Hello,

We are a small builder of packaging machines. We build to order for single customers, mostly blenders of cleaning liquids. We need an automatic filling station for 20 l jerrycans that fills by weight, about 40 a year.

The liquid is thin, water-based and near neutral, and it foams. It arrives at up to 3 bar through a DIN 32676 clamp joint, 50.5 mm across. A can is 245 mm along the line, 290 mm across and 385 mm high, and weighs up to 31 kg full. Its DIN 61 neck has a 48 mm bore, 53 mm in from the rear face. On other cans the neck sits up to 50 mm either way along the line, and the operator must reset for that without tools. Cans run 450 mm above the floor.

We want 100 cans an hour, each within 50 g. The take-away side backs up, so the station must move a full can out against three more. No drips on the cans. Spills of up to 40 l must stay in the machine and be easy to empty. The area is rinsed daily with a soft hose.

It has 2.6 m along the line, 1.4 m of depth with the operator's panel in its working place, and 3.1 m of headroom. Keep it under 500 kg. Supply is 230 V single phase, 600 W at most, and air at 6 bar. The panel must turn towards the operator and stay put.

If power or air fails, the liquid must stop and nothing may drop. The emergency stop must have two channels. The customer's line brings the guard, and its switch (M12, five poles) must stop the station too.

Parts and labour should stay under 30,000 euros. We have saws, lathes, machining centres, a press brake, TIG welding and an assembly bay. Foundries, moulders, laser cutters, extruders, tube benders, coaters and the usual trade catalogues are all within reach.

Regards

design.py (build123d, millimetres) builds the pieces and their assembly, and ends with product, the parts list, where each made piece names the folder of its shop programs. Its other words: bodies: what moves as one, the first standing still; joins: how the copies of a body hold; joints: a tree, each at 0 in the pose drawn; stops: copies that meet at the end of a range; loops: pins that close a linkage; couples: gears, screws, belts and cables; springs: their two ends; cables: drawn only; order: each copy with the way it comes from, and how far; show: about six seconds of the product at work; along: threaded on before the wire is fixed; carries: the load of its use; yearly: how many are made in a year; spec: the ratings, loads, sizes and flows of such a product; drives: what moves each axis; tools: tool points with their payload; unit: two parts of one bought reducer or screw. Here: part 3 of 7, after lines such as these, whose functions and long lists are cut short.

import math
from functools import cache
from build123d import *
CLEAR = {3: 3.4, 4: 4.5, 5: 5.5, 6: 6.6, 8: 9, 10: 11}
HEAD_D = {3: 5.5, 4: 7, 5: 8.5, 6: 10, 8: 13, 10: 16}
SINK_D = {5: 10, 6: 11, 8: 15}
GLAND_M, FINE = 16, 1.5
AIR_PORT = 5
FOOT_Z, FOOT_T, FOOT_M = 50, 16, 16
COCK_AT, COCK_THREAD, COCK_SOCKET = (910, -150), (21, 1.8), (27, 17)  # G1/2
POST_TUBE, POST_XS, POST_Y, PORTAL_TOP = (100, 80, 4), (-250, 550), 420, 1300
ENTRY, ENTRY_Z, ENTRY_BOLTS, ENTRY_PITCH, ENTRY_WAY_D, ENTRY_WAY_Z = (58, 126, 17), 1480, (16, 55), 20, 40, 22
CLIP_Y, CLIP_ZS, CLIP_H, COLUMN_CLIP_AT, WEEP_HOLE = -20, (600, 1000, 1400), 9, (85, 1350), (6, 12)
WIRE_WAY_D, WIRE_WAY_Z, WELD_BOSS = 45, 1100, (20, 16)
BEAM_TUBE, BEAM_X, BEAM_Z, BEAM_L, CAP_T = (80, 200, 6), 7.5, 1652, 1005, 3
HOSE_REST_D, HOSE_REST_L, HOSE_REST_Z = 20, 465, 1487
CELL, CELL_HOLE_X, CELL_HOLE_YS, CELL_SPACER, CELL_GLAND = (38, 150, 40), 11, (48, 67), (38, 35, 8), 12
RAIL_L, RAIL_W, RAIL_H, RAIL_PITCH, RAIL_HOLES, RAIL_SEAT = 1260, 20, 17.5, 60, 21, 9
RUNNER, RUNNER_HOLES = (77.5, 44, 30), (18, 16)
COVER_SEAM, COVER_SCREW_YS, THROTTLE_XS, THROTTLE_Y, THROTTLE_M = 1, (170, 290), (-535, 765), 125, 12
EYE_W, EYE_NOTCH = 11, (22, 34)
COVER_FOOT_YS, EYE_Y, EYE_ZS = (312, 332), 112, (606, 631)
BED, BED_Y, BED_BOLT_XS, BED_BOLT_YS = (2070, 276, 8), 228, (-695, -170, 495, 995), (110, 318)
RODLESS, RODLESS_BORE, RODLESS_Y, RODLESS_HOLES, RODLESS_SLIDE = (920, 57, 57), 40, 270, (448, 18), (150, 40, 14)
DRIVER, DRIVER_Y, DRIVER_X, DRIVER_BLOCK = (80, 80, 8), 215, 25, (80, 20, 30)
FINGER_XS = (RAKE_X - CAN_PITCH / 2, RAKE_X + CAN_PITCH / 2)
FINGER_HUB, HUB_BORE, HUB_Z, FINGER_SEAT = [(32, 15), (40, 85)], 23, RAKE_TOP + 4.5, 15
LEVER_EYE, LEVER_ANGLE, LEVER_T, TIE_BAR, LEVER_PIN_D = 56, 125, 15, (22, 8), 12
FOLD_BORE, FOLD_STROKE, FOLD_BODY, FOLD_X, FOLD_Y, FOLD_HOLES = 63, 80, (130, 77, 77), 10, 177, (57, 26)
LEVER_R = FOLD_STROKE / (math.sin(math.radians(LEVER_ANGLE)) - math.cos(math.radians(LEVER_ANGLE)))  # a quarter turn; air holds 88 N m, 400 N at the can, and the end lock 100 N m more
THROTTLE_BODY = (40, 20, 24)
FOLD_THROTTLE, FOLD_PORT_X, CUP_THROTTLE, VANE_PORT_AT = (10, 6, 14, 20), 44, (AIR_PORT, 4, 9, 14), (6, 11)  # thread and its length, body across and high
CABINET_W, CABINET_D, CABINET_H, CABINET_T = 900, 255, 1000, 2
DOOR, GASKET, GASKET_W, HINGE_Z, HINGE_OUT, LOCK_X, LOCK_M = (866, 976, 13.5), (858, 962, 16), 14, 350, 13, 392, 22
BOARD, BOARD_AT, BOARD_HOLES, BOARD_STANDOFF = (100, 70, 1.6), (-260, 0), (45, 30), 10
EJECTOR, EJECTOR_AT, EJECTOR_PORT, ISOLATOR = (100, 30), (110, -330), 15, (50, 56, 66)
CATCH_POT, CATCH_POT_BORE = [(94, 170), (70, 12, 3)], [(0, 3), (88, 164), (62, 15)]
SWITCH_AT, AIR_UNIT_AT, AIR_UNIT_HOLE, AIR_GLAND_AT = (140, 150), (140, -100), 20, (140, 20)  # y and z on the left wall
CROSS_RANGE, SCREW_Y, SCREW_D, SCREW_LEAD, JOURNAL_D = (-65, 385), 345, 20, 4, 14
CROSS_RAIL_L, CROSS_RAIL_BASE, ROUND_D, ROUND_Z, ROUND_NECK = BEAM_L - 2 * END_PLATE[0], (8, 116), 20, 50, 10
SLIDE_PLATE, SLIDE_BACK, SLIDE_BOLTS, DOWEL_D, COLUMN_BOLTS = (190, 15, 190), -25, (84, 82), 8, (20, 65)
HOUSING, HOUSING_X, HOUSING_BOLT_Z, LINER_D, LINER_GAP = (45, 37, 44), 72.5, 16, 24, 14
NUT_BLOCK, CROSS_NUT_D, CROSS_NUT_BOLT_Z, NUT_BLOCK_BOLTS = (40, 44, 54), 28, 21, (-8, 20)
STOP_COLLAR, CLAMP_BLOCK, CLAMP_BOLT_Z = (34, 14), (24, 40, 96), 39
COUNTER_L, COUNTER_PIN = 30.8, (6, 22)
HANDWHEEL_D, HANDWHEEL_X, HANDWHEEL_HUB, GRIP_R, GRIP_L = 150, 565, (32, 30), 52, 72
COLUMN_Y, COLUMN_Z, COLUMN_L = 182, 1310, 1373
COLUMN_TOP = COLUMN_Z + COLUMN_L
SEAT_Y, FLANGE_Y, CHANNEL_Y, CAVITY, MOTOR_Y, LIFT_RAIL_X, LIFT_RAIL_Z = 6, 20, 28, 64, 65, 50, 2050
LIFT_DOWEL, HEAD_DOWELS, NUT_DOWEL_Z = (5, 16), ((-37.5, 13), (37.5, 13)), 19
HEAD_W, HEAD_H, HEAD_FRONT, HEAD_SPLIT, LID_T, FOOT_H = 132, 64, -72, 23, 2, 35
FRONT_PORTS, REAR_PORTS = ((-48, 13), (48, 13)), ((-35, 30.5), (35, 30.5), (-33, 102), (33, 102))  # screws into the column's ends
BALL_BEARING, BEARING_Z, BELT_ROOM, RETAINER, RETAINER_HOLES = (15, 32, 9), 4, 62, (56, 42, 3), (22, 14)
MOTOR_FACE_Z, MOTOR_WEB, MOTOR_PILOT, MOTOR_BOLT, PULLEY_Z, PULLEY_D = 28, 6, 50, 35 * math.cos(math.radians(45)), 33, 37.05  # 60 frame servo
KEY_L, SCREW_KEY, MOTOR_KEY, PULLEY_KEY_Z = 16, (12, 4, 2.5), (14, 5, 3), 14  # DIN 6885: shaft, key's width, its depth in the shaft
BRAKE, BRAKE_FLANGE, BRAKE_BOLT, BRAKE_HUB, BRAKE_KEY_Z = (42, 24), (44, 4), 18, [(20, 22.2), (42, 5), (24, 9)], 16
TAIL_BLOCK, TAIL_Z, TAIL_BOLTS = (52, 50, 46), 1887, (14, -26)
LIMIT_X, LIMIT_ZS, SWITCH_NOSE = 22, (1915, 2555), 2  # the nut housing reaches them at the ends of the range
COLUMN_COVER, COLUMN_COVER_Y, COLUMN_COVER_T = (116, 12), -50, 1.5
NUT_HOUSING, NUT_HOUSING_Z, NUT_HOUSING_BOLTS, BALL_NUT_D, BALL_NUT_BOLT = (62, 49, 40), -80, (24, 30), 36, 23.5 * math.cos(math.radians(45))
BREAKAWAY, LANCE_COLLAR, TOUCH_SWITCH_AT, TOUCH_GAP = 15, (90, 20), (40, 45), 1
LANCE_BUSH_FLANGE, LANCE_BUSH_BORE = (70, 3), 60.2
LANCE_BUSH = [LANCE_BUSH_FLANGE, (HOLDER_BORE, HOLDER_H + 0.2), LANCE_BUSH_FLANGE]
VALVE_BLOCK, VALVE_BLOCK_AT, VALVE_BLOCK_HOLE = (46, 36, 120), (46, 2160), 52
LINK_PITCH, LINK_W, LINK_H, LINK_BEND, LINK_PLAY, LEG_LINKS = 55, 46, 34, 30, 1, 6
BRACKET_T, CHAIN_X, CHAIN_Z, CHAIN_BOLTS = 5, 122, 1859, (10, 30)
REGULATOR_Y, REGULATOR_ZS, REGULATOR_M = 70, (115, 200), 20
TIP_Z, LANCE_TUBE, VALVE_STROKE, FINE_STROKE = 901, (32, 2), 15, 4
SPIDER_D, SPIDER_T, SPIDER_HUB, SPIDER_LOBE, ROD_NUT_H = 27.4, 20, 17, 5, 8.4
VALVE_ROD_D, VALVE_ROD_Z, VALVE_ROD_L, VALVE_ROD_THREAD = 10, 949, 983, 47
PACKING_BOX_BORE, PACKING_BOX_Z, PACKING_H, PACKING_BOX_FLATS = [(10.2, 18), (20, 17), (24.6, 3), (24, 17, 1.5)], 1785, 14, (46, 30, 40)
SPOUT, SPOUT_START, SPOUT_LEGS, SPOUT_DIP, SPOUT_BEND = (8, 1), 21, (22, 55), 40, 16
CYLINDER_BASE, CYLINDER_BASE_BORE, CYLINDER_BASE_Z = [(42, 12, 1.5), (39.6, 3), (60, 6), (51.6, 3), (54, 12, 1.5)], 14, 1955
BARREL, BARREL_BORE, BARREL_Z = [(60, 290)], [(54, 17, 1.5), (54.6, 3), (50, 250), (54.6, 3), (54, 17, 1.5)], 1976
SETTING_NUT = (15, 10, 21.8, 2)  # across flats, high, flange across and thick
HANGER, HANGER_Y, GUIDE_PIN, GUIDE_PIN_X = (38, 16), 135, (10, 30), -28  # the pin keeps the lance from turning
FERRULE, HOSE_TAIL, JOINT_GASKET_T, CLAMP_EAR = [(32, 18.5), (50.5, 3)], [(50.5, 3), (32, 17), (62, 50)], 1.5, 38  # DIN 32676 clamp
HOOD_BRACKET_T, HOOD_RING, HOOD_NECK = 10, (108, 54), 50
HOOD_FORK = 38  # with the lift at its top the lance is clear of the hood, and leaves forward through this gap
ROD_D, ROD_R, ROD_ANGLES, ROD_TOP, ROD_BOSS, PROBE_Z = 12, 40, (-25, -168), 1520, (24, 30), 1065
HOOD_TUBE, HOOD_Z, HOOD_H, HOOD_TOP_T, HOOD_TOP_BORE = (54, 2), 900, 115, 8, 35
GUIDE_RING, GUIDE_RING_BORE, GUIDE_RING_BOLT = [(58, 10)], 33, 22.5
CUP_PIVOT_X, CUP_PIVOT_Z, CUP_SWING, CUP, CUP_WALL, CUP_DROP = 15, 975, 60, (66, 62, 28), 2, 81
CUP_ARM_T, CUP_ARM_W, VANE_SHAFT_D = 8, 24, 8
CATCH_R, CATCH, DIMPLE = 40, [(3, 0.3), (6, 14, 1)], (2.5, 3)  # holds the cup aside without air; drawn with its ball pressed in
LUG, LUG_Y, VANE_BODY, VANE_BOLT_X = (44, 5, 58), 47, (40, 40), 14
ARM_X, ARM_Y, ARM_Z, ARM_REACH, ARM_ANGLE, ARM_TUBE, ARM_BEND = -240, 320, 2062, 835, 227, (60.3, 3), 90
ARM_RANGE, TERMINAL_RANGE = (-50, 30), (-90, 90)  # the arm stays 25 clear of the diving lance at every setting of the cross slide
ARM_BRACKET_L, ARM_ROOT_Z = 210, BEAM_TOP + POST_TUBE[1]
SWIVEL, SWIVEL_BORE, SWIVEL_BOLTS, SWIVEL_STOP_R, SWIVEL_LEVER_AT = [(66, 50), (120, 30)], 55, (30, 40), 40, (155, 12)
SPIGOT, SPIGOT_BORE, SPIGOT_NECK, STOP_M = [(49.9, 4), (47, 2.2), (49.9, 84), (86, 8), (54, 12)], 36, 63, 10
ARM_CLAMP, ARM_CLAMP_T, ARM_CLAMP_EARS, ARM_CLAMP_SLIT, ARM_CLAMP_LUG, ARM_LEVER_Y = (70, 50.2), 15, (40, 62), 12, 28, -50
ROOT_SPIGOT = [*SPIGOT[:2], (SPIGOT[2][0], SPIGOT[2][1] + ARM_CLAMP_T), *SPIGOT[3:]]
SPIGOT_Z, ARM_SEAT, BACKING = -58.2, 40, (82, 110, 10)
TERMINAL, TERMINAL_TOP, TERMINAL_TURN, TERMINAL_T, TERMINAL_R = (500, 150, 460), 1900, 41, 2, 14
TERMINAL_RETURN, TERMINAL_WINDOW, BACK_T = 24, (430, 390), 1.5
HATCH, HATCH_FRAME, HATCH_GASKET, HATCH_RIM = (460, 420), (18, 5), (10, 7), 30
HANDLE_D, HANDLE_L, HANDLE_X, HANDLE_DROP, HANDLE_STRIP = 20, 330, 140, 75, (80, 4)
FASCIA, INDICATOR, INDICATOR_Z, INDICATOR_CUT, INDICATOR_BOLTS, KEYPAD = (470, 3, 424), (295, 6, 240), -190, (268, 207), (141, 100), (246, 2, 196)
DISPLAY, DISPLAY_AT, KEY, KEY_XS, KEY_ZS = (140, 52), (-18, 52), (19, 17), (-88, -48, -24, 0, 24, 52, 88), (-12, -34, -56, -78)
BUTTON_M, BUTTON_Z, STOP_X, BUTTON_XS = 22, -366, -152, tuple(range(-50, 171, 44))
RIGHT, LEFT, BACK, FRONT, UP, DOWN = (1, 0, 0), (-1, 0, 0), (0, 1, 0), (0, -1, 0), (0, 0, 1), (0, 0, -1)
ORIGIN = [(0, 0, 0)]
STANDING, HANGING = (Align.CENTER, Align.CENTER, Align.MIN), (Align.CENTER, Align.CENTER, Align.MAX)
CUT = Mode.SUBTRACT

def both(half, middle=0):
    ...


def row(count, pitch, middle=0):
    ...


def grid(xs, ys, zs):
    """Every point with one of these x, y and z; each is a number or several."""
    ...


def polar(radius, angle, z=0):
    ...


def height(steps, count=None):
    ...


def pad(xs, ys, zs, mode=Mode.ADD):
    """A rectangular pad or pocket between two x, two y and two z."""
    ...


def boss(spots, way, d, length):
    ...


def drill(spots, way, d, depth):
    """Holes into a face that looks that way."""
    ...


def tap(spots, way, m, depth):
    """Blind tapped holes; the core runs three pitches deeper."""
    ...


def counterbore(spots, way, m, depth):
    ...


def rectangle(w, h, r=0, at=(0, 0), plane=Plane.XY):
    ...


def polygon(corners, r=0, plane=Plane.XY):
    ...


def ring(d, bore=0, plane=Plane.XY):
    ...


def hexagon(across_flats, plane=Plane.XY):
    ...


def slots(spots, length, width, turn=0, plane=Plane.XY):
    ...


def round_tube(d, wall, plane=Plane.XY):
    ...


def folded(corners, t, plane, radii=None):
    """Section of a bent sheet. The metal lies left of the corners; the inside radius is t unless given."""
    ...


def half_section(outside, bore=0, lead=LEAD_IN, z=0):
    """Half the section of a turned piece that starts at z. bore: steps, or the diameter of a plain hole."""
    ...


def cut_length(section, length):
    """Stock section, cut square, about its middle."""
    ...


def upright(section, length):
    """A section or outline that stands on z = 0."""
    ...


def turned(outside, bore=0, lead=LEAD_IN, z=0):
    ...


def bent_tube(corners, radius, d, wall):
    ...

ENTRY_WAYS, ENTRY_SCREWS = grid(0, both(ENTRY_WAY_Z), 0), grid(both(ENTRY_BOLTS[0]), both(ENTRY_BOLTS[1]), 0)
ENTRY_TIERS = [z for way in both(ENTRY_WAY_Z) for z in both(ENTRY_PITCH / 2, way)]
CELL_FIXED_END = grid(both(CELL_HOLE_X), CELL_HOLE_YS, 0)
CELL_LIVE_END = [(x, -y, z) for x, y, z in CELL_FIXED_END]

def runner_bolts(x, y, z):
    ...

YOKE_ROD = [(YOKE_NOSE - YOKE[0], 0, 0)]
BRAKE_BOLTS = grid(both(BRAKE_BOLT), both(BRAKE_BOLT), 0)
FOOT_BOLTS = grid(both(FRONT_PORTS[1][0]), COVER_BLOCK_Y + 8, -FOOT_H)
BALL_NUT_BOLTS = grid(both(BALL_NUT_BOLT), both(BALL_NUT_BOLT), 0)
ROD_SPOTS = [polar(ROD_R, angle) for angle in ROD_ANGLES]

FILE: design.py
def make_hood_bracket():
    with BuildPart() as bracket:
        with BuildSketch():
            Circle(HOOD_RING[0] / 2)
            Rectangle(HOOD_NECK, COLUMN_Y, align=(Align.CENTER, Align.MIN))
            with Locations((0, COLUMN_Y + (HEAD_SPLIT + COLUMN_COVER_Y) / 2)):
                RectangleRounded(COLUMN_COVER[0], HEAD_SPLIT - COLUMN_COVER_Y, 3)
            Circle(HOOD_RING[1] / 2, mode=CUT)
            Rectangle(HOOD_FORK, HOOD_RING[0], align=(Align.CENTER, Align.MAX), mode=CUT)
        extrude(amount=HOOD_BRACKET_T)
        drill(ROD_SPOTS, DOWN, ROD_D + 1, HOOD_BRACKET_T)
        drill([(x, COLUMN_Y + y, 0) for x, y in FRONT_PORTS], DOWN, SINK_D[5], HOOD_BRACKET_T)
        drill([(x, COLUMN_Y + y, 0) for x, y, z in FOOT_BOLTS], DOWN, CLEAR[6], HOOD_BRACKET_T)
    return bracket.part


ROD_BOSS_SCREW = grid(0, -ROD_BOSS[0] / 2, ROD_BOSS[1] - 10)


def make_rod_boss():
    with BuildPart() as piece:
        revolve(half_section([ROD_BOSS], ROD_D + 0.2), Axis.Z)
        drill(ROD_BOSS_SCREW, FRONT, 5, ROD_BOSS[0] / 2)
    return piece.part


def make_hood_rod():
    return upright(ring(ROD_D), ROD_TOP - HOOD_Z - HOOD_H)


def make_hood_sleeve():
    return upright(round_tube(*HOOD_TUBE), HOOD_H)


GUIDE_RING_BOLTS = [polar(GUIDE_RING_BOLT, angle) for angle in both(90, ROD_ANGLES[0])]


def make_hood_top():
    with BuildPart() as top:
        with BuildSketch():
            Circle(GUIDE_RING[0][0] / 2 + 2)
            with Locations(polar(ROD_R / 2, ROD_ANGLES[0])):
                SlotCenterToCenter(ROD_R, 2 * ROD_D, rotation=ROD_ANGLES[0])
            with Locations((CUP_PIVOT_X, (LUG_Y + 4) / 2)):
                RectangleRounded(LUG[0], LUG_Y + 4, 3)
            Circle(HOOD_TOP_BORE / 2, mode=CUT)
        extrude(amount=HOOD_TOP_T)
        drill(ROD_SPOTS[:1], DOWN, ROD_D + 0.2, HOOD_TOP_T)
        drill(GUIDE_RING_BOLTS, DOWN, 4, HOOD_TOP_T)
    return top.part


def make_guide_ring():
    with BuildPart() as guide:
        revolve(half_section(GUIDE_RING, GUIDE_RING_BORE, 1), Axis.Z)
        drill(GUIDE_RING_BOLTS, DOWN, CLEAR[4], height(GUIDE_RING))
    return guide.part


LUG_BOLTS = grid(both(VANE_BOLT_X), 0, 0)
CATCH_X, CATCH_Z = polar(CATCH_R, CUP_SWING - 90)[:2]
CUP_CATCH = grid(CATCH_X, 0, CATCH_Z)


def make_actuator_lug():
    w, t, h = LUG
    top = HOOD_Z + HOOD_H - CUP_PIVOT_Z
    with BuildPart() as lug:
        extrude(rectangle(w, h, 2, (0, top - h / 2), Plane.XZ), amount=t)
        extrude(slots([(CATCH_X / 2, CATCH_Z / 2)], CATCH_R + 14, 14, CUP_SWING - 90, Plane.XZ), amount=t)
        extrude(slots([(0, -h / 2)], h + VANE_SHAFT_D + 2, VANE_SHAFT_D + 2, 90, Plane.XZ), amount=t, mode=CUT)
        drill(LUG_BOLTS, BACK, 4, t)
        drill(CUP_CATCH, BACK, CATCH[1][0], t)
    return lug.part


CUP_ARM_SCREW = grid(CUP_ARM_W / 2, CUP_ARM_T / 2, 0)


def make_cup_arm():
    length = CUP_DROP + CUP[2] - 6 + CUP_ARM_W / 2
    with BuildPart() as arm:
        extrude(rectangle(CUP_ARM_W, length, 6, (0, (CUP_ARM_W - length) / 2), Plane.XZ), amount=-CUP_ARM_T)
        drill(ORIGIN, FRONT, VANE_SHAFT_D, CUP_ARM_T)
        drill(grid(0, CUP_ARM_T, -CATCH_R), BACK, *DIMPLE)
        drill(CUP_ARM_SCREW, RIGHT, 4, CUP_ARM_W / 2)
    return arm.part


CUP_PORT = grid(CUP[0] / 2, 0, 6 - CUP[2])


def make_drip_cup():
    w, d, h = CUP
    with BuildPart() as cup:
        extrude(rectangle(w, d, 6), amount=-h)
        extrude(rectangle(w - 4 * CUP_WALL, d - 2 * CUP_WALL, 9), amount=CUP_WALL - h, mode=CUT)
        drill(CUP_PORT, RIGHT, AIR_PORT, 2 * CUP_WALL)
    return cup.part


# ---------------------------------------------------------------- terminal; its origin is the middle of its top

ARM_RISE = ARM_Z - ARM_ROOT_Z - ARM_SEAT - ARM_CLAMP_T
ARM_PATH = [(0, 0, 0), (0, 0, ARM_RISE), (ARM_REACH, 0, ARM_RISE), (ARM_REACH, 0, TERMINAL_TOP - ARM_ROOT_Z - ARM_CLAMP_T)]


def make_terminal_arm():
    return bent_tube(ARM_PATH, ARM_BEND, *ARM_TUBE)


def spigot(steps, swing):
    """The collar is cut away toward -y, so that the head of the stop screw runs free through that angle."""
    r, gap = steps[3][0], HEAD_D[STOP_M] / 2
    apex = Vector(0, gap / math.sin(math.radians(swing / 2)))
    left, right = (apex + Vector(polar(r, angle)) for angle in both(swing / 2, -90))
    with BuildPart() as piece:
        revolve(half_section(steps, SPIGOT_BORE), Axis.Z)
        with BuildSketch(Plane.XY.offset(height(steps, 3))):
            Polygon((apex.X, apex.Y), (left.X, left.Y), (left.X, -r), (right.X, -r), (right.X, right.Y), align=None)
            Circle(SPIGOT_NECK / 2, mode=CUT)
            fillet(vertices().sort_by_distance((0, 0, 0))[:2], 3.5)
        extrude(amount=steps[3][1], mode=CUT)
    return piece.part


def make_root_spigot():
    return spigot(ROOT_SPIGOT, ARM_RANGE[1] - ARM_RANGE[0])


def make_terminal_spigot():
    return spigot(SPIGOT, TERMINAL_RANGE[1] - TERMINAL_RANGE[0])


SWIVEL_H = SWIVEL[1][1]
SWIVEL_SCREWS = grid(both(SWIVEL_BOLTS[0]), both(SWIVEL_BOLTS[1]), 0)
SWIVEL_STOP, SWIVEL_LEVER = grid(0, SWIVEL_STOP_R, SWIVEL_H), [polar(SWIVEL[1][0] / 2, *SWIVEL_LEVER_AT)]
SWIVEL_LEVER_WAY = polar(1, SWIVEL_LEVER_AT[0])


def make_swivel_housing():
    with BuildPart() as housing:
        revolve(half_section(SWIVEL, SWIVEL_BORE, z=-SWIVEL[0][1]), Axis.Z)
        counterbore([(x, y, SWIVEL_H) for x, y, z in SWIVEL_SCREWS], UP, 8, SWIVEL_H)
        tap(SWIVEL_STOP, UP, STOP_M, 20)
        drill(SWIVEL_LEVER, SWIVEL_LEVER_WAY, 8, SWIVEL[1][0] / 2)
    return housing.part


ARM_LEVER, ARM_LEVER_END = (grid(x, ARM_LEVER_Y, ARM_CLAMP_T / 2) for x in both(ARM_CLAMP_EARS[0] / 2))
ARM_CLAMP_EAR = (ARM_CLAMP_EARS[0] - ARM_CLAMP_SLIT) / 2


def make_arm_clamp():
    w, reach = ARM_CLAMP_EARS
    with BuildPart() as clamp:
        with BuildSketch():
            Circle(ARM_CLAMP[0] / 2)
            RectangleRounded(w, reach, 3, align=(Align.CENTER, Align.MAX))
            with Locations((0, SWIVEL_STOP_R / 2)):
                SlotCenterToCenter(SWIVEL_STOP_R, ARM_CLAMP_LUG, rotation=90)
            Circle(ARM_CLAMP[1] / 2, mode=CUT)
            Rectangle(ARM_CLAMP_SLIT, reach, align=(Align.CENTER, Align.MAX), mode=CUT)
        extrude(amount=ARM_CLAMP_T)
        drill(grid(0, SWIVEL_STOP_R, 0), DOWN, CLEAR[STOP_M], ARM_CLAMP_T)
        drill(ARM_LEVER, LEFT, CLEAR[8], ARM_CLAMP_EAR)
        drill(ARM_LEVER_END, RIGHT, 8, ARM_CLAMP_EAR)
    return clamp.part


def make_backing_plate():
    with BuildPart() as plate:
        extrude(rectangle(*BACKING[:2], 8), amount=-BACKING[2])
        drill(ORIGIN, UP, SWIVEL[0][0] + 1, BACKING[2])
        drill(SWIVEL_SCREWS, UP, 8, BACKING[2])
    return plate.part


TERMINAL_FACE, TERMINAL_MID = -TERMINAL[1] / 2, -TERMINAL[2] / 2
FASCIA_FACE = TERMINAL_FACE - FASCIA[1]
HANDLE_BOLTS = grid(both(HANDLE_X), 0, 0)
HATCH_BOLTS = [spot for spot in grid(row(3, (HATCH[0] - HATCH_FRAME[0]) / 2), 0, row(3, (HATCH[1] - HATCH_FRAME[0]) / 2)) if any(spot)]
INDICATOR_SCREWS = grid(both(INDICATOR_BOLTS[0]), TERMINAL_FACE, both(INDICATOR_BOLTS[1], INDICATOR_Z))


def make_terminal_shell():
    (w, d, h), t, y = TERMINAL, TERMINAL_T, TERMINAL[1] / 2
    corners = [(y, -TERMINAL_RETURN), (y, 0), (-y, 0), (-y, -h), (y, -h), (y, TERMINAL_RETURN - h)]
    with BuildPart() as shell:
        extrude(folded(corners, t, Plane.YZ, [t, TERMINAL_R, TERMINAL_R, t]), amount=w / 2 - t, both=True)
        extrude(rectangle(*TERMINAL_WINDOW, 10, (0, TERMINAL_MID), Plane.XZ), amount=y, mode=CUT)
        drill(ORIGIN, UP, SWIVEL[0][0] + 1, t)
        drill(SWIVEL_SCREWS, UP, CLEAR[8], t)
        drill(grid(both(HANDLE_X), 0, -h), DOWN, CLEAR[8], t)
    return shell.part


def make_terminal_side():
    with BuildPart() as side:
        with BuildSketch(Plane.YZ) as outline:
            Rectangle(*TERMINAL[1:])
            fillet(outline.vertices().group_by(Axis.X)[0], TERMINAL_R + TERMINAL_T)
            fillet(outline.vertices().group_by(Axis.X)[-1], 2 * TERMINAL_T)
        extrude(amount=TERMINAL_T / 2, both=True)
    return side.part


def hatch_outline(inset):
    return rectangle(HATCH[0] - 2 * inset, HATCH[1] - 2 * inset, 8, plane=Plane.XZ)


def make_terminal_back():
    with BuildPart() as back:
        extrude(rectangle(TERMINAL[0], TERMINAL[2] - 4 * TERMINAL_T, 3, plane=Plane.XZ), amount=-BACK_T)
        extrude(hatch_outline(HATCH_RIM), amount=-BACK_T, mode=CUT)
    return back.part


def make_hatch_frame():
    """Takes the screws outside the gasket, and sets its squeeze."""
    w, t = HATCH_FRAME
    with BuildPart() as frame:
        extrude(hatch_outline(0), amount=t)
        extrude(hatch_outline(w), amount=t, mode=CUT)
        drill(HATCH_BOLTS, BACK, 4, t)
    return frame.part


def make_hatch_gasket():
    w, t = HATCH_GASKET
    with BuildPart() as gasket:
        extrude(hatch_outline(HATCH_FRAME[0] + 1), amount=t)
        extrude(hatch_outline(HATCH_FRAME[0] + 1 + w), amount=t, mode=CUT)
    return gasket.part


def make_hatch():
    with BuildPart() as hatch:
        extrude(hatch_outline(0), amount=-TERMINAL_T)
        drill(HATCH_BOLTS, FRONT, CLEAR[4], TERMINAL_T)
    return hatch.part


def make_handle_strip():
    w, t = HANDLE_STRIP
    with BuildPart() as strip:
        extrude(rectangle(HANDLE_L, w, 5), amount=t)
        drill(HANDLE_BOLTS, DOWN, CLEAR[8], t)
    return strip.part


def make_fascia():
    w, t, h = FASCIA
    behind = Plane.XZ.offset(-TERMINAL_FACE)
    with BuildPart() as fascia:
        extrude(rectangle(w, h, 8, (0, TERMINAL_MID), behind), amount=t)
        extrude(rectangle(*INDICATOR_CUT, 2, (0, INDICATOR_Z), behind), amount=t, mode=CUT)
        drill(grid((STOP_X, *BUTTON_XS), TERMINAL_FACE, BUTTON_Z), BACK, BUTTON_M + 0.5, t)  # IEC 60947-5-1 holes
        drill(INDICATOR_SCREWS, BACK, CLEAR[4], t)
    return fascia.part


# ---------------------------------------------------------------- bought: fasteners, bearings and seals, to catalogue sizes

@cache
def cap_screw(m, length):
    with BuildPart() as screw:
        revolve(half_section([(m, length), (HEAD_D[m], m)], lead=0, z=-length), Axis.Z)
        chamfer(screw.edges().group_by(Axis.Z)[0] + screw.edges().group_by(Axis.Z)[-1], m / 10)
        extrude(hexagon(0.8 * m, Plane.XY.offset(m)), amount=-0.55 * m, mode=CUT)
    return screw.part


@cache
def button_screw(m, length):
    with BuildPart() as screw:
        Cylinder(m / 2, length, align=HANGING)
        Cylinder({4: 7.6, 5: 9.5, 6: 10.5}[m] / 2, 0.55 * m, align=STANDING)
        fillet(screw.edges().group_by(Axis.Z)[-1], 0.45 * m)
        extrude(hexagon(0.62 * m, Plane.XY.offset(0.55 * m)), amount=-0.35 * m, mode=CUT)
    return screw.part


@cache
def set_screw(m, length):
    with BuildPart() as screw:
        revolve(half_section([(m, length)], lead=0.6, z=-length), Axis.Z)
        extrude(hexagon(m / 2), amount=-0.45 * m, mode=CUT)
    return screw.part


@cache
def hexagon_screw(m, length):
    with BuildPart() as screw:
        Cylinder(m / 2, length, align=HANGING)
        extrude(hexagon(HEAD_D[m]), amount=0.66 * m)
    return screw.part


def nut(m, across_flats, h):
    with BuildPart() as piece:
        extrude(hexagon(across_flats), amount=h)
        drill(ORIGIN, DOWN, m, h)
    return piece.part


def o_ring(bore, cord):
    with BuildPart() as seal:
        Torus((bore + cord) / 2, cord / 2)
    return seal.part


def flanged_bush(bore, d, length, flange_d, flange_t):
    """The flange lies on z = 0, the sleeve below it."""
    return turned([(d, length), (flange_d, flange_t)], bore, 0, -length)


def make_foot_nut():
    return nut(16, 24, 14.8)


def make_stop_nut():
    return nut(8, 13, 6.8)


def make_rod_nut():
    return nut(10, 16, ROD_NUT_H)


def make_pivot_nut():
    return nut(12, 18, 10.8)


def make_clamp_nut():
    return nut(6, 10, 5.2)


def make_earth_nut():
    return make_clamp_nut()


def make_earth_stud():
    return turned([(7.5, 1), (6, 12)], lead=0)


LUG_WIRE, LUG_T, TOOTHED_T = (21.5, 0, 2), 0.8, 0.7


def make_earth_washer():
    """DIN 6797 A 6.4, pressed flat."""
    with BuildPart() as washer:
        with BuildSketch():
            add(ring(11, 6.4))
            with PolarLocations(5.5, 8):
                Rectangle(2.2, 1.6, mode=CUT)
        extrude(amount=TOOTHED_T)
    return washer.part


def make_earth_lug():
    with BuildPart() as lug:
        extrude(ring(12, 6.4), amount=LUG_T)
        pad((5, 12), both(2), (0, LUG_T))
        boss([LUG_WIRE], LEFT, 4.9, 10.5)
    return lug.part


def make_runner_washer():
    return upright(ring(10, 5.3), 1)


def make_gland_locknut():
    return nut(GLAND_M, 22, 5)


def make_throttle_nut():
    return nut(THROTTLE_M, 19, 5)


def make_regulator_nut():
    return nut(REGULATOR_M, 26, 5)


def make_lock_nut():
    return nut(LOCK_M, 27, 5)


def make_setting_nut():
    across, h, flange_d, flange_t = SETTING_NUT
    with BuildPart() as piece:
        extrude(hexagon(across), amount=h)
        extrude(ring(flange_d), amount=flange_t)
        drill(ORIGIN, DOWN, 10, h)
    return piece.part


def make_hub_washer():
    return upright(ring(28, 9), 3)


def make_clamp_washer():
    return upright(ring(HEAD_D[STOP_M], STOP_M + 0.2), 2)


def make_dowel():
    return turned([(DOWEL_D, 24)])


def make_lift_dowel():
    return turned([LIFT_DOWEL])


def make_head_washer():
    return make_runner_washer()


def parallel_key(shaft_d, w, depth):
    """Lies in the -x side of a shaft along z."""
    return upright(slots(ORIGIN, KEY_L, w, 90, Plane.YZ.offset(depth - shaft_d / 2)), -w)


def keyseat(key, z):
    with Locations((0, 0, z)):
        add(parallel_key(*key), mode=CUT)


def keyway(shaft_d, w, depth, length):
    pad((depth - shaft_d / 2 - w - 0.3, 0), both(w / 2 + 0.01), (0, length), CUT)


def make_screw_key():
    return parallel_key(*SCREW_KEY)


def make_motor_key():
    return parallel_key(*MOTOR_KEY)


def make_circlip():
    with BuildPart() as clip:
        extrude(ring(57, 47), amount=2)
        pad((0, 30), both(3), (0, 2), CUT)
    return clip.part


def shoulder_screw(m, thread, d, length, head_d, head_h):
    with BuildPart() as pin:
        revolve(half_section([(m, thread), (d, length), (head_d, head_h)], lead=0, z=-thread), Axis.Z)
        extrude(hexagon(d / 2, Plane.XY.offset(length + head_h)), amount=-5, mode=CUT)
    return pin.part


def make_lever_pin():
    return shoulder_screw(10, 16, LEVER_PIN_D, 30, 18, 8)


def make_guide_pin():
    return shoulder_screw(8, 13, *GUIDE_PIN, 16, 7)


def make_pin_spacer():
    return upright(ring(18, LEVER_PIN_D + 0.2), 21)


def make_board_spacer():
    return upright(ring(6, 3.2), BOARD_STANDOFF)


def make_levelling_foot():
    with BuildPart() as foot:
        revolve(polygon([(0, 0), (40, 0), (40, 5), (14, 22), (10, 26), (0, 26)], plane=Plane.XZ), Axis.Z)
        extrude(hexagon(24, Plane.XY.offset(26)), amount=9)
        boss(grid(0, 0, 35), UP, FOOT_M, 80)
    return foot.part


def make_screw_bush():
    return flanged_bush(JOURNAL_D + 0.06, JOURNAL_D + 2, 16, 22, 1)


def make_hub_bush():
    return flanged_bush(20.04, HUB_BORE, 15, 30, 1.5)


def make_rod_bush():
    return flanged_bush(12.06, CYLINDER_BASE_BORE, 19, 20, 1)


def make_swivel_bush():
    return flanged_bush(50, SWIVEL_BORE, 12, 63, 2)


def make_lance_bush():
    return turned(LANCE_BUSH, LANCE_BUSH_BORE)


LANCE_COLLAR_SCREW = grid(0, LANCE_COLLAR[0] / 2, LANCE_COLLAR[1] / 2)


def make_lance_collar():
    with BuildPart() as collar:
        revolve(half_section([LANCE_COLLAR], BARREL[0][0] + 0.1), Axis.Z)
        drill(LANCE_COLLAR_SCREW, BACK, 8, LANCE_COLLAR[0] / 2)
    return collar.part


def make_liner():
    with BuildPart() as liner:
        extrude(ring(LINER_D + 0.06, ROUND_D + 0.3, Plane.YZ), amount=HOUSING[0] / 2, both=True)
        pad(both(HOUSING[0]), (0, LINER_D), both(LINER_GAP / 2), CUT)
    return liner.part


def make_thrust_inner_ring():
    return upright(ring(20.4, BALL_BEARING[0]), 2 * BALL_BEARING[2])


def make_thrust_outer_ring():
    return upright(ring(BALL_BEARING[1], 20.5), 2 * BALL_BEARING[2])


def make_tail_inner_ring():
    return upright(ring(20.4, BALL_BEARING[0]), BALL_BEARING[2])


def make_tail_outer_ring():
    return turned([(BALL_BEARING[1], BALL_BEARING[2])], [(27, 0.3), (20.5, 8.4), (27, 0.3)], 0)


def make_box_seal():
    return o_ring(24.5, 2)


def make_piston_seal():
    return o_ring(44.5, 3)


def make_stem_seal():
    return o_ring(12.5, 2)


def make_rod_packing():
    return upright(ring(PACKING_BOX_BORE[1][0] + 0.6, VALVE_ROD_D - 0.8), PACKING_H)


# ---------------------------------------------------------------- bought: guides and drives

def rail_section(play):
    w, waist = RAIL_W / 2 + play, 7.3 + play
    side = [(w, 0), (w, 7.9), (waist, 10.2), (waist, 11.9), (w, 14), (w, RAIL_H + play)]
    return polygon(side + [(-y, z) for y, z in side[::-1]], plane=Plane.YZ)


@cache
def make_lift_rail():
    spots = grid(row(RAIL_HOLES, RAIL_PITCH), 0, RAIL_H)
    with BuildPart() as rail:
        extrude(rail_section(0), amount=RAIL_L / 2, both=True)
        drill(spots, UP, 6, RAIL_H)
        drill(spots, UP, 9.5, RAIL_H - RAIL_SEAT)
    return rail.part


@cache
def make_lift_runner():
    length, w, h = RUNNER
    with BuildPart() as runner:
        pad(both(25.25), both(w / 2), (4.6, h))
        pad(both(length / 2), both(w / 2 - 0.5), (4.6, h - 1))
        extrude(rail_section(0.05), amount=length, both=True, mode=CUT)
        drill(runner_bolts(0, 0, h), UP, 5, 7)
    return runner.part


def make_rake_rail():
    return make_lift_rail()


def make_rake_runner():
    return make_lift_runner()


BALL_THREAD = COLUMN_TOP + BEARING_Z - TAIL_Z
BALL_SCREW = [(12, 73), (15, 13), (20, BALL_THREAD), (15, 18), (15, 10, 1), (12, 28)]
BALL_SCREW_Z = TAIL_Z - height(BALL_SCREW, 2)
SCREW_KEY_ZS = (TAIL_Z - TAIL_BLOCK[2] - BRAKE_KEY_Z, COLUMN_TOP + PULLEY_Z + PULLEY_KEY_Z)


def make_ball_screw():
    with BuildPart() as screw:
        revolve(half_section(BALL_SCREW, lead=0), Axis.Z)
        pad((5, 7), both(7), (height(BALL_SCREW, 5), height(BALL_SCREW)), CUT)
        for z in SCREW_KEY_ZS:
            keyseat(SCREW_KEY, z - BALL_SCREW_Z)
    return screw.part


def make_ball_nut():
    with BuildPart() as piece:
        extrude(ring(58), amount=-10)
        pad(both(30), both(22), (-10, 0), Mode.INTERSECT)
        extrude(ring(BALL_NUT_D - 0.04), amount=41)
        drill(grid(0, 0, 41), UP, 20.1, 51)
        drill(BALL_NUT_BOLTS, UP, CLEAR[6], 10)
    return piece.part


def make_bearing_nut():
    with BuildPart() as piece:
        extrude(ring(25, 15), amount=10)
        with PolarLocations(12.5, 4):
            Box(4, 4, 10, align=STANDING, mode=CUT)
    return piece.part


def pulley(key, rim):
    """HTD 5M, 24 teeth; the hub's end lies on z = 0."""
    with BuildPart() as wheel:
        revolve(half_section([(27, 8), (rim, 1.5), (PULLEY_D, 17), (rim, 1.5)], key[0] + 0.02, 0), Axis.Z)
        keyway(*key, 28)
        drill([polar(PULLEY_D / 2 - 0.6, 15 * k + 7.5, 26.5) for k in range(24)], UP, 3.1, 17)
        drill(grid(13.5, 0, 4), RIGHT, 5, 13.5)
    return wheel.part


def make_screw_pulley():
    return pulley(SCREW_KEY, 42)


def make_motor_pulley():
    return pulley(MOTOR_KEY, 32)  # no flanges, so that the belt slides on from above


def make_timing_belt():
    with BuildPart() as belt:
        extrude(slots([(0, MOTOR_Y / 2)], MOTOR_Y + PULLEY_D + 3.5, PULLEY_D + 3.5, 90), amount=15)
        extrude(slots([(0, MOTOR_Y / 2)], MOTOR_Y + PULLEY_D, PULLEY_D, 90), amount=15, mode=CUT)
    return belt.part


SERVO_BOLTS = grid(both(MOTOR_BOLT), both(MOTOR_BOLT), 0)


def make_servo_motor():
    with BuildPart() as motor:
        extrude(rectangle(60, 60, 6), amount=-120)  # stator and brake
        boss(grid(0, 0, -120), DOWN, 54, 22)  # encoder
        boss(grid(-10, both(12), -142), DOWN, 16, 10)  # sockets
        extrude(ring(MOTOR_PILOT - 0.04), amount=3)
        drill(grid(0, 0, 3), UP, 14.1, 135)
        drill(grid(0, 0, -15), UP, 30, 70)
        drill(SERVO_BOLTS, UP, 5, 10)
    return motor.part


def make_servo_rotor():
    with BuildPart() as rotor:
        revolve(half_section([(14, 45.1), (29, 69.8), (14, 45.1)], lead=0, z=-130), Axis.Z)
        pad((6, 8), both(7), (5, 30), CUT)
        keyseat(MOTOR_KEY, PULLEY_Z + PULLEY_KEY_Z - MOTOR_FACE_Z)
    return rotor.part


def make_screw_brake():
    """Holds the ball screw itself, whatever becomes of the belt."""
    w, t = BRAKE_FLANGE
    with BuildPart() as brake:
        extrude(rectangle(w, w, 2), amount=t)
        boss(ORIGIN, UP, *BRAKE)
        drill(ORIGIN, DOWN, BRAKE_HUB[0][0] + 0.4, BRAKE[1])
        drill(BRAKE_BOLTS, DOWN, CLEAR[3], t)
    return brake.part


BRAKE_HUB_Z = 2
BRAKE_HUB_SCREW = grid(BRAKE_HUB[-1][0] / 2, 0, BRAKE_HUB_Z + height(BRAKE_HUB) - BRAKE_HUB[-1][1] / 2)

def make_brake_hub():
    with BuildPart() as hub:
        revolve(half_section(BRAKE_HUB, SCREW_KEY[0] + 0.02, z=BRAKE_HUB_Z), Axis.Z)
        keyway(*SCREW_KEY, BRAKE_HUB_Z + height(BRAKE_HUB))
        drill(BRAKE_HUB_SCREW, RIGHT, 4, BRAKE_HUB[-1][0] / 2)
    return hub.part


def make_top_buffer():
    return turned([(4, 8), (12, 7)], lead=0, z=-8)


def make_shock_absorber():
    return turned([(6, 10), (14, 45), (4, 8), (11, 6)], lead=0, z=-10)


def make_limit_switch():
    return turned([(8, 20 + SWITCH_NOSE)], z=-20)


def make_touch_switch():
    return make_limit_switch()


LEAD_SCREW_X = BEAM_X - CROSS_RAIL_L / 2 + 1.1 - 25
LEAD_SCREW = [(JOURNAL_D, 25), (SCREW_D, CROSS_RAIL_L - 2.2), (JOURNAL_D, HANDWHEEL_X + HANDWHEEL_HUB[1] - BEAM_X - CROSS_RAIL_L / 2 + 1.1)]


def make_lead_screw():
    with BuildPart() as screw:
        revolve(half_section(LEAD_SCREW, lead=0), Axis.Z)
        pad(both(7), (6, 8), (height(LEAD_SCREW) - HANDWHEEL_HUB[1], height(LEAD_SCREW)), CUT)
    return screw.part


def make_lead_nut():
    with BuildPart() as piece:
        extrude(rectangle(34, NUT_BLOCK[2], 8, plane=Plane.YZ), amount=8)
        boss(ORIGIN, LEFT, CROSS_NUT_D - 0.1, 36)
        drill(grid(8, 0, 0), RIGHT, SCREW_D + 0.1, 44)
        drill(grid(8, 0, both(CROSS_NUT_BOLT_Z)), RIGHT, CLEAR[5], 8)
    return piece.part


def make_stop_collar():
    with BuildPart() as collar:
        revolve(half_section([STOP_COLLAR], SCREW_D + 0.04), Axis.Z)
        drill(grid(0, STOP_COLLAR[0] / 2, STOP_COLLAR[1] / 2), BACK, 6, STOP_COLLAR[0] / 2)
    return collar.part


def make_handwheel():
    hub_d, hub_l = HANDWHEEL_HUB
    with BuildPart() as wheel:
        extrude(ring(hub_d), amount=hub_l + 4)
        revolve(rectangle(16, 18, 7, (HANDWHEEL_D / 2 - 8, hub_l), Plane.YZ), Axis.Z)
        pad(both(HANDWHEEL_D / 2 - 10), both(13), both(5, hub_l))
        boss(grid(GRIP_R, 0, hub_l), UP, 12, 16)
        boss(grid(GRIP_R, 0, hub_l + 16), UP, 22, GRIP_L)
        fillet(wheel.edges().group_by(Axis.Z)[-1], 6)
        drill(ORIGIN, DOWN, JOURNAL_D + 0.02, hub_l + 1)
        drill(grid(0, hub_d / 2, 10), BACK, 6, hub_d / 2)
    return wheel.part


def make_position_counter():
    with BuildPart() as counter:
        extrude(rectangle(33, 47, 5, (0, 7), Plane.YZ), amount=COUNTER_L)
        drill(ORIGIN, LEFT, JOURNAL_D + 0.2, COUNTER_L)  # its hollow shaft grips the journal with a set screw
        pad((10, 22), both(11), (29.5, 31), CUT)
        boss(grid(0, 0, COUNTER_PIN[1]), LEFT, COUNTER_PIN[0] - 0.1, 6)
    return counter.part


def make_rodless_cylinder():
    length, w, h = RODLESS
    with BuildPart() as barrel:
        extrude(rectangle(w, h, 3, (0, h / 2), Plane.YZ), amount=length / 2, both=True)
        drill(grid(length / 2 - 25, 0, h / 2), RIGHT, RODLESS_BORE, length - 50)
        pad(both(length / 2 - 25), both(4), (h / 2, h), CUT)
        drill(grid(both(RODLESS_HOLES[0]), both(RODLESS_HOLES[1]), h), UP, CLEAR[6], h)
    return barrel.part


RODLESS_TOP = RODLESS[2] + 1 + RODLESS_SLIDE[2]


def make_rodless_piston():
    (length, w, t), h = RODLESS_SLIDE, RODLESS[2]
    with BuildPart() as piston:
        boss(grid(-95, 0, h / 2), RIGHT, RODLESS_BORE - 0.1, 190)
        pad(both(50), both(3.95), (h / 2, h + 1))
        pad(both(length / 2), both(w / 2), (h + 1, RODLESS_TOP))
        drill(grid(both(DRIVER_X), 0, RODLESS_TOP), UP, 6, 11)
    return piston.part


YOKE_X = FINGER_XS[1] + polar(LEVER_R, LEVER_ANGLE)[0]
FOLD_PISTON_X = FOLD_X - FOLD_STROKE / 2 + 8
FOLD_PORTS, VANE_PORTS = grid(both(FOLD_PORT_X), 0, FOLD_BODY[2] / 2), grid(both(VANE_PORT_AT[0]), VANE_BODY[1], VANE_PORT_AT[1])
FOLD_ROD = [(FOLD_BORE - 0.1, 16), (16, FOLD_PISTON_X - 16 - YOKE_X + YOKE_ROD[0][0]), (10, 14, 1.5)]


def make_fold_cylinder():
    length, w, h = FOLD_BODY
    with BuildPart() as body:
        extrude(rectangle(w, h, 1, plane=Plane.YZ), amount=length / 2, both=True)
        drill(grid(FOLD_STROKE / 2 + 8, 0, 0), RIGHT, FOLD_BORE, FOLD_STROKE + 16)
        drill(grid(length / 2, 0, 0), RIGHT, FOLD_ROD[1][0] + 0.1, 20)
        drill(grid(both(FOLD_HOLES[0]), both(FOLD_HOLES[1]), h / 2), UP, CLEAR[6], h)
        drill(FOLD_PORTS, UP, FOLD_THROTTLE[0], h / 2)
        boss(grid(FOLD_PORT_X - 10, -w / 2, 0), FRONT, 28, 10)  # end lock
    return body.part


def make_fold_rod():
    return turned(FOLD_ROD, lead=0)


def make_vane_actuator():
    d, length = VANE_BODY
    with BuildPart() as body:
        boss(ORIGIN, BACK, d, length)
        drill(ORIGIN, FRONT, VANE_SHAFT_D + 0.04, 8)
        drill(grid(0, 8, 0), FRONT, 18, 22)
        drill(LUG_BOLTS, FRONT, CLEAR[4], length)
        drill(VANE_PORTS, BACK, AIR_PORT, 6)
    return body.part


def make_vane_shaft():
    out = LUG_Y - CUP[1] / 2
    with BuildPart() as shaft:
        boss(grid(0, -out, 0), BACK, VANE_SHAFT_D - 0.03, out + 10)
        boss(grid(0, 8.1, 0), BACK, 17.9, 21.8)
        pad((3, 5), (-out, CUP_ARM_T - out), both(4), CUT)
    return shaft.part


def make_cup_catch():
    return turned(CATCH, [(0, 10.3), (3, 4)], 0)


def make_load_cell():
    w, length, h = CELL
    with BuildPart() as cell:
        Box(*CELL, align=STANDING)
        drill(grid(w / 2, both(18), h / 2), RIGHT, 28, w)
        pad(both(w), both(18), both(8, h / 2), CUT)
        drill(CELL_FIXED_END + CELL_LIVE_END, DOWN, 8, h)
        boss(grid(0, length / 2, h / 2), BACK, 10, CELL_GLAND)
    return cell.part


def chain_link(fork=True, tongue=True):
    """Runs along +z from the hole at 0 to the pin at one pitch; -y is the inside of the bend. An end link has a screw tab in place of one of them."""
    x, y = LINK_W / 2, LINK_H / 2
    start, end = (y + 1 if fork else 10), LINK_PITCH - (y + 1 if tongue else 10)
    with BuildPart() as link:
        pad((x - 6, x), both(y), (start, end))
        pad((0, x), (-y, 3 - y), (start, end))
        if fork:
            pad((x - 2.8, x), both(y), (0, start))
            boss(grid(x, 0, 0), LEFT, LINK_H, 2.8)
            drill(grid(x, 0, 0), RIGHT, 10.2, 3)
        if tongue:
            pad((x - 6, x - 3), both(y), (end, LINK_PITCH))
            boss(grid(x - 6, 0, LINK_PITCH), RIGHT, LINK_H, 3)
            boss(grid(x - 6, 0, LINK_PITCH), RIGHT, 10, 5)
        if fork and tongue:
            pad((0, x), (y - 3, y), (start, end))
        else:
            drill(grid(CHAIN_BOLTS[0], -y, CHAIN_BOLTS[1] if fork else LINK_PITCH - CHAIN_BOLTS[1]), FRONT, CLEAR[5], 3)
        mirror(about=Plane.YZ)
    return link.part


def make_chain_link():
    return chain_link()


def make_chain_fixed_end():
    return chain_link(fork=False)


def make_chain_moving_end():
    return chain_link(tongue=False)


# ---------------------------------------------------------------- bought: fittings, air and hose

def clamp_lever(m, stud, length):
    with BuildPart() as lever:
        revolve(half_section([(m, stud), (1.6 * m, 5), (2.2 * m, 2.4 * m)], lead=0, z=-stud), Axis.Z)
        extrude(polygon([(0, 1.6 * m), (length, 4 * m), (length, 4.8 * m), (0, 2.8 * m)], 2, Plane.YZ), amount=0.6 * m, both=True)
    return lever.part


def make_swivel_lever():
    return clamp_lever(8, 40, 63)


def make_screw_lever():
    return clamp_lever(6, 16, 45)


def make_cable_gland():
    with BuildPart() as gland:
        revolve(half_section([(GLAND_M, 8), (19, 22)], lead=0, z=-8), Axis.Z)
        fillet(gland.edges().group_by(Axis.Z)[-1], 4)
        extrude(hexagon(20), amount=5)
        drill(grid(0, 0, 22), UP, 9, 30)
    return gland.part


def make_cable_entry():
    w, h, t = ENTRY
    inserts = grid(both(ENTRY_PITCH / 2), ENTRY_TIERS, t)
    with BuildPart() as frame:
        extrude(rectangle(w, h, 5), amount=t)
        with Locations(*inserts):
            Box(ENTRY_PITCH - 2, ENTRY_PITCH - 2, 2, mode=CUT)
        drill(inserts, UP, 9, t)
        drill(ENTRY_SCREWS, DOWN, CLEAR[5], t)
    return frame.part


def make_tube_clip():
    with BuildPart() as clip:
        revolve(half_section([(5, 6), (13, CLIP_H + 7)], lead=0, z=-6), Axis.Z)
        drill(grid(0, 7, CLIP_H), BACK, 8.2, 14)
        pad(both(3), both(7), (CLIP_H, 2 * CLIP_H), CUT)
    return clip.part


def make_air_fitting():
    with BuildPart() as fitting:
        revolve(half_section([(AIR_PORT, 4), (10, 16), (12, 3)], [(2.5, 9), (6.2, 14)], 0, -4), Axis.Z)
    return fitting.part


def make_breather():
    return turned([(AIR_PORT, 4), (10, 14), (24, 34)], [(2.5, 40), (0, 12)], 0, -4)


def make_drain_nipple():
    return turned([(AIR_PORT, 4), (12, 6), (7, 22)], 3, 0, -4)


def make_throttle():
    with BuildPart() as throttle:
        Box(*THROTTLE_BODY, align=HANGING)
        revolve(half_section([(THROTTLE_M, 10), (6, 3), (10.5, 8)], lead=0), Axis.Z)
    return throttle.part


def port_throttle(m, thread, d, h):
    """Banjo with a needle on top; the tube's socket points along +y."""
    with BuildPart() as throttle:
        revolve(half_section([(m, thread), (d, h), (d / 3, 3), (d - 2, 5)], lead=0, z=-thread), Axis.Z)
        boss(grid(0, 0, h / 2), BACK, d - 1, h)
    return throttle.part


def make_fold_throttle():
    return port_throttle(*FOLD_THROTTLE)


def make_cup_throttle():
    return port_throttle(*CUP_THROTTLE)


def make_drain_socket():
    return upright(ring(COCK_SOCKET[0], COCK_THREAD[0]), COCK_SOCKET[1])


def make_drain_cock():
    with BuildPart() as cock:
        revolve(half_section([(COCK_THREAD[0], 12), (24, 34), (16, 20)], lead=0, z=-12), Axis.Z)
        extrude(hexagon(26), amount=34)
        boss(grid(0, 0, 17), FRONT, 12, 24)
        pad((-8, 36), (-28, -24), both(7, 17))  # lever, shut
        drill(grid(0, 0, -12), DOWN, 12, 22)
        drill(grid(0, 0, 54), UP, 12, 30)
    return cock.part


BULKHEAD = (GLAND_M, 12)
WALL_UNIT_BOLTS = grid(0, both(AIR_UNIT_HOLE), 0)


def make_guard_socket():
    return turned([BULKHEAD, (20, 4), (15, 10)], [(0, 18), (11, 8)], 0, -BULKHEAD[1])


def make_drip_ejector():
    """It draws air from the top of the pot; the drips stay in the pot, which unscrews."""
    w, h = EJECTOR
    with BuildPart() as head:
        extrude(rectangle(w, w, 8, (-w / 2, 0)), amount=h / 2, both=True)
        boss(grid(-w / 2, 0, h / 2), UP, 20, 40)  # exhaust filter
        boss(grid(-w / 2, -w / 2, 0), FRONT, 12, EJECTOR_PORT)  # suction
        boss(grid(-w / 2, w / 2, 0), BACK, 12, EJECTOR_PORT)  # air, with its check valve
        drill(grid(-w / 2, 0, -h / 2), DOWN, CATCH_POT[-1][0], h / 2)
        drill(WALL_UNIT_BOLTS, RIGHT, 5, 10)
    return head.part


def make_catch_pot():
    return turned(CATCH_POT, CATCH_POT_BORE, 0)


def make_silencer():
    return turned([BULKHEAD, (22, 8), (18, 30)], lead=0, z=-BULKHEAD[1])


def grommet(t):
    return turned([(WIRE_WAY_D + 6, 2.5), (WIRE_WAY_D, t), (WIRE_WAY_D + 6, 2.5)], WIRE_WAY_D - 6, 0, -t - 2.5)


def make_post_grommet():
    return grommet(CABINET_T + POST_TUBE[2])


def make_bed_grommet():
    return grommet(BED[2])


def make_regulator():
    with BuildPart() as regulator:
        extrude(rectangle(36, 36, 5), amount=-34)
        revolve(half_section([(REGULATOR_M, 10), (18, 26)], lead=0), Axis.Z)
        boss(grid(0, 18, -17), BACK, 26, 14)  # gauge
    return regulator.part


VALVE_PORTS = grid(both(10), -VALVE_BLOCK[1], row(3, 26))


def make_head_valves():
    w, d, h = VALVE_BLOCK
    with BuildPart() as block:
        extrude(rectangle(w, h, 3, plane=Plane.XZ), amount=12)
        for x in both(w / 4):
            extrude(rectangle(w / 2 - 2, h - 32, 2, (x, 0), Plane.XZ), amount=d)
        drill(grid(0, 0, both(VALVE_BLOCK_HOLE)), BACK, CLEAR[5], 12)
        drill(VALVE_PORTS, FRONT, AIR_PORT, 6)
    return block.part


def make_air_unit():
    with BuildPart() as unit:
        pad((-50, 0), both(28), both(25))
        boss(grid(-25, 0, 25), UP, 34, 45)  # regulator
        boss(grid(-25, 0, -25), DOWN, 40, 85)  # filter bowl
        boss(grid(-50, 0, 0), LEFT, 40, 15)  # gauge
        drill(grid(-25, 28, 0), BACK, 13.2, 12)  # G1/4 inlet
        drill(WALL_UNIT_BOLTS, RIGHT, 5, 10)
    return unit.part


def make_ferrule():
    return turned(FERRULE, LANCE_TUBE[0] - 2 * LANCE_TUBE[1], 0)


def make_hose_tail():
    return turned(HOSE_TAIL, LANCE_TUBE[0] - 2 * LANCE_TUBE[1], 0)


def make_joint_gasket():
    return cut_length(ring(FERRULE[1][0], LANCE_TUBE[0] - 2 * LANCE_TUBE[1]), JOINT_GASKET_T + 0.4)


def make_clamp_half():
    grip = 2 * FERRULE[1][1] + JOINT_GASKET_T
    with BuildPart() as half:
        extrude(ring(62), amount=8, both=True)
        pad(both(CLAMP_EAR + 7), both(8), both(8))
        pad(both(50), (-40, 0.5), both(8), CUT)
        drill(grid(0, 0, 8), UP, 40, 16)
        drill(grid(0, 0, grip / 2), UP, FERRULE[1][0], grip)
        drill(grid(both(CLAMP_EAR), 8, 0), BACK, CLEAR[6], 8)
    return half.part


def make_rest_grip():
    return turned([(32, 85)], [(HOSE_REST_D - 0.6, 80), (0, 5)], 2)


def make_spout_cap():
    return turned([(16, 20)], [(SPOUT[0] - 0.3, 14), (5, 6)], 1)


def make_terminal_handle():
    with BuildPart() as handle:
        boss(grid(-HANDLE_L / 2, 0, -HANDLE_DROP), RIGHT, HANDLE_D, HANDLE_L)
        fillet(handle.edges().filter_by(GeomType.CIRCLE), 3)
        boss(HANDLE_BOLTS, DOWN, HANDLE_D - 2, HANDLE_DROP)
        drill(HANDLE_BOLTS, UP, 8, 14)
    return handle.part


# ---------------------------------------------------------------- bought: sensors and controls

def make_photo_eye():
    with BuildPart() as eye:
        pad((0, EYE_W), (-16, 4), both(16))
        drill(grid(0, 0, both((EYE_ZS[1] - EYE_ZS[0]) / 2)), LEFT, 3.2, EYE_W)
    return eye.part


def make_reflector():
    return upright(rectangle(40, 40, 3, plane=Plane.XZ), -4)


def make_can_probe():
    return turned([(20, 40), (ROD_D, ROD_TOP - PROBE_Z - 40)], lead=1)


INDICATOR_BACK = grid(both(INDICATOR_BOLTS[0]), 0, both(INDICATOR_BOLTS[1]))


def make_indicator():
    w, t, h = INDICATOR
    with BuildPart() as case:
        extrude(rectangle(w, h, 5, plane=Plane.XZ), amount=t)
        extrude(rectangle(INDICATOR_CUT[0] - 2, INDICATOR_CUT[1] - 2, 4, plane=Plane.XZ), amount=-63)
        drill(INDICATOR_BACK, BACK, 4, t - 0.4)
    return case.part


def make_keypad():
    w, t, h = KEYPAD
    with BuildPart() as keypad:
        extrude(rectangle(w, h, 4, plane=Plane.XZ), amount=t)
        extrude(rectangle(*DISPLAY, 2, DISPLAY_AT, Plane.XZ), amount=t, mode=CUT)
        add(make_key_mat(), mode=CUT)
    return keypad.part


def make_key_mat():
    with BuildPart() as mat:
        pad((KEY_XS[0] - 12, KEY_XS[-1] + 12), (-1, 0), (KEY_ZS[-1] - 12, KEY_ZS[0] + 12))
        with BuildSketch(Plane.XZ):
            with Locations(*grid(KEY_XS, KEY_ZS, 0)):
                RectangleRounded(*KEY, 2)
        extrude(amount=KEYPAD[1] + 1.5)
    return mat.part


def make_display():
    return upright(rectangle(*DISPLAY, 2, DISPLAY_AT, Plane.XZ), KEYPAD[1] - 0.5)


def make_emergency_stop():
    with BuildPart() as stop:
        revolve(half_section([(BUTTON_M, 14), (29.5, 11), (20, 9), (40, 19)], lead=0, z=-14), Axis.Z)
        fillet(stop.edges().group_by(Axis.Z)[-1], 9)
    return stop.part


def make_stop_disc():
    return upright(ring(90, BUTTON_M + 0.5), 1)


def make_push_button():
    return turned([(BUTTON_M, 14), (30, 10), (24, 2)], lead=0, z=-14)


def make_selector():
    with BuildPart() as selector:
        revolve(half_section([(BUTTON_M, 14), (30, 10), (24, 4)], lead=0, z=-14), Axis.Z)
        extrude(slots(ORIGIN, 28, 8, 135, Plane.XY.offset(10)), amount=16)
    return selector.part


def make_green_selector():
    return make_selector()


def make_red_selector():
    return make_selector()


def make_main_switch():
    with BuildPart() as switch:
        extrude(rectangle(64, 64, 5), amount=10)
        extrude(ring(62, 56), amount=26)
        extrude(slots(ORIGIN, 54, 14), amount=34)
        drill(grid(20, 32, 18), BACK, 8, 64)  # a padlock holds it off
        boss(ORIGIN, DOWN, BUTTON_M, 14)
    return switch.part


def make_isolator():
    w, h, depth = ISOLATOR
    with BuildPart() as isolator:
        extrude(ring(34), amount=16)
        pad(both(w / 2), both(h / 2), (16, depth))
        drill(grid(row(3, 14), both(h / 2 - 8), depth), UP, 6, 4)  # terminals
        drill(ORIGIN, DOWN, BUTTON_M, 14)
    return isolator.part


def make_contact_block():
    with BuildPart() as block:
        extrude(ring(29), amount=16)
        pad(both(14), both(15), (16, 44))
        drill(ORIGIN, DOWN, BUTTON_M, 14)
    return block.part
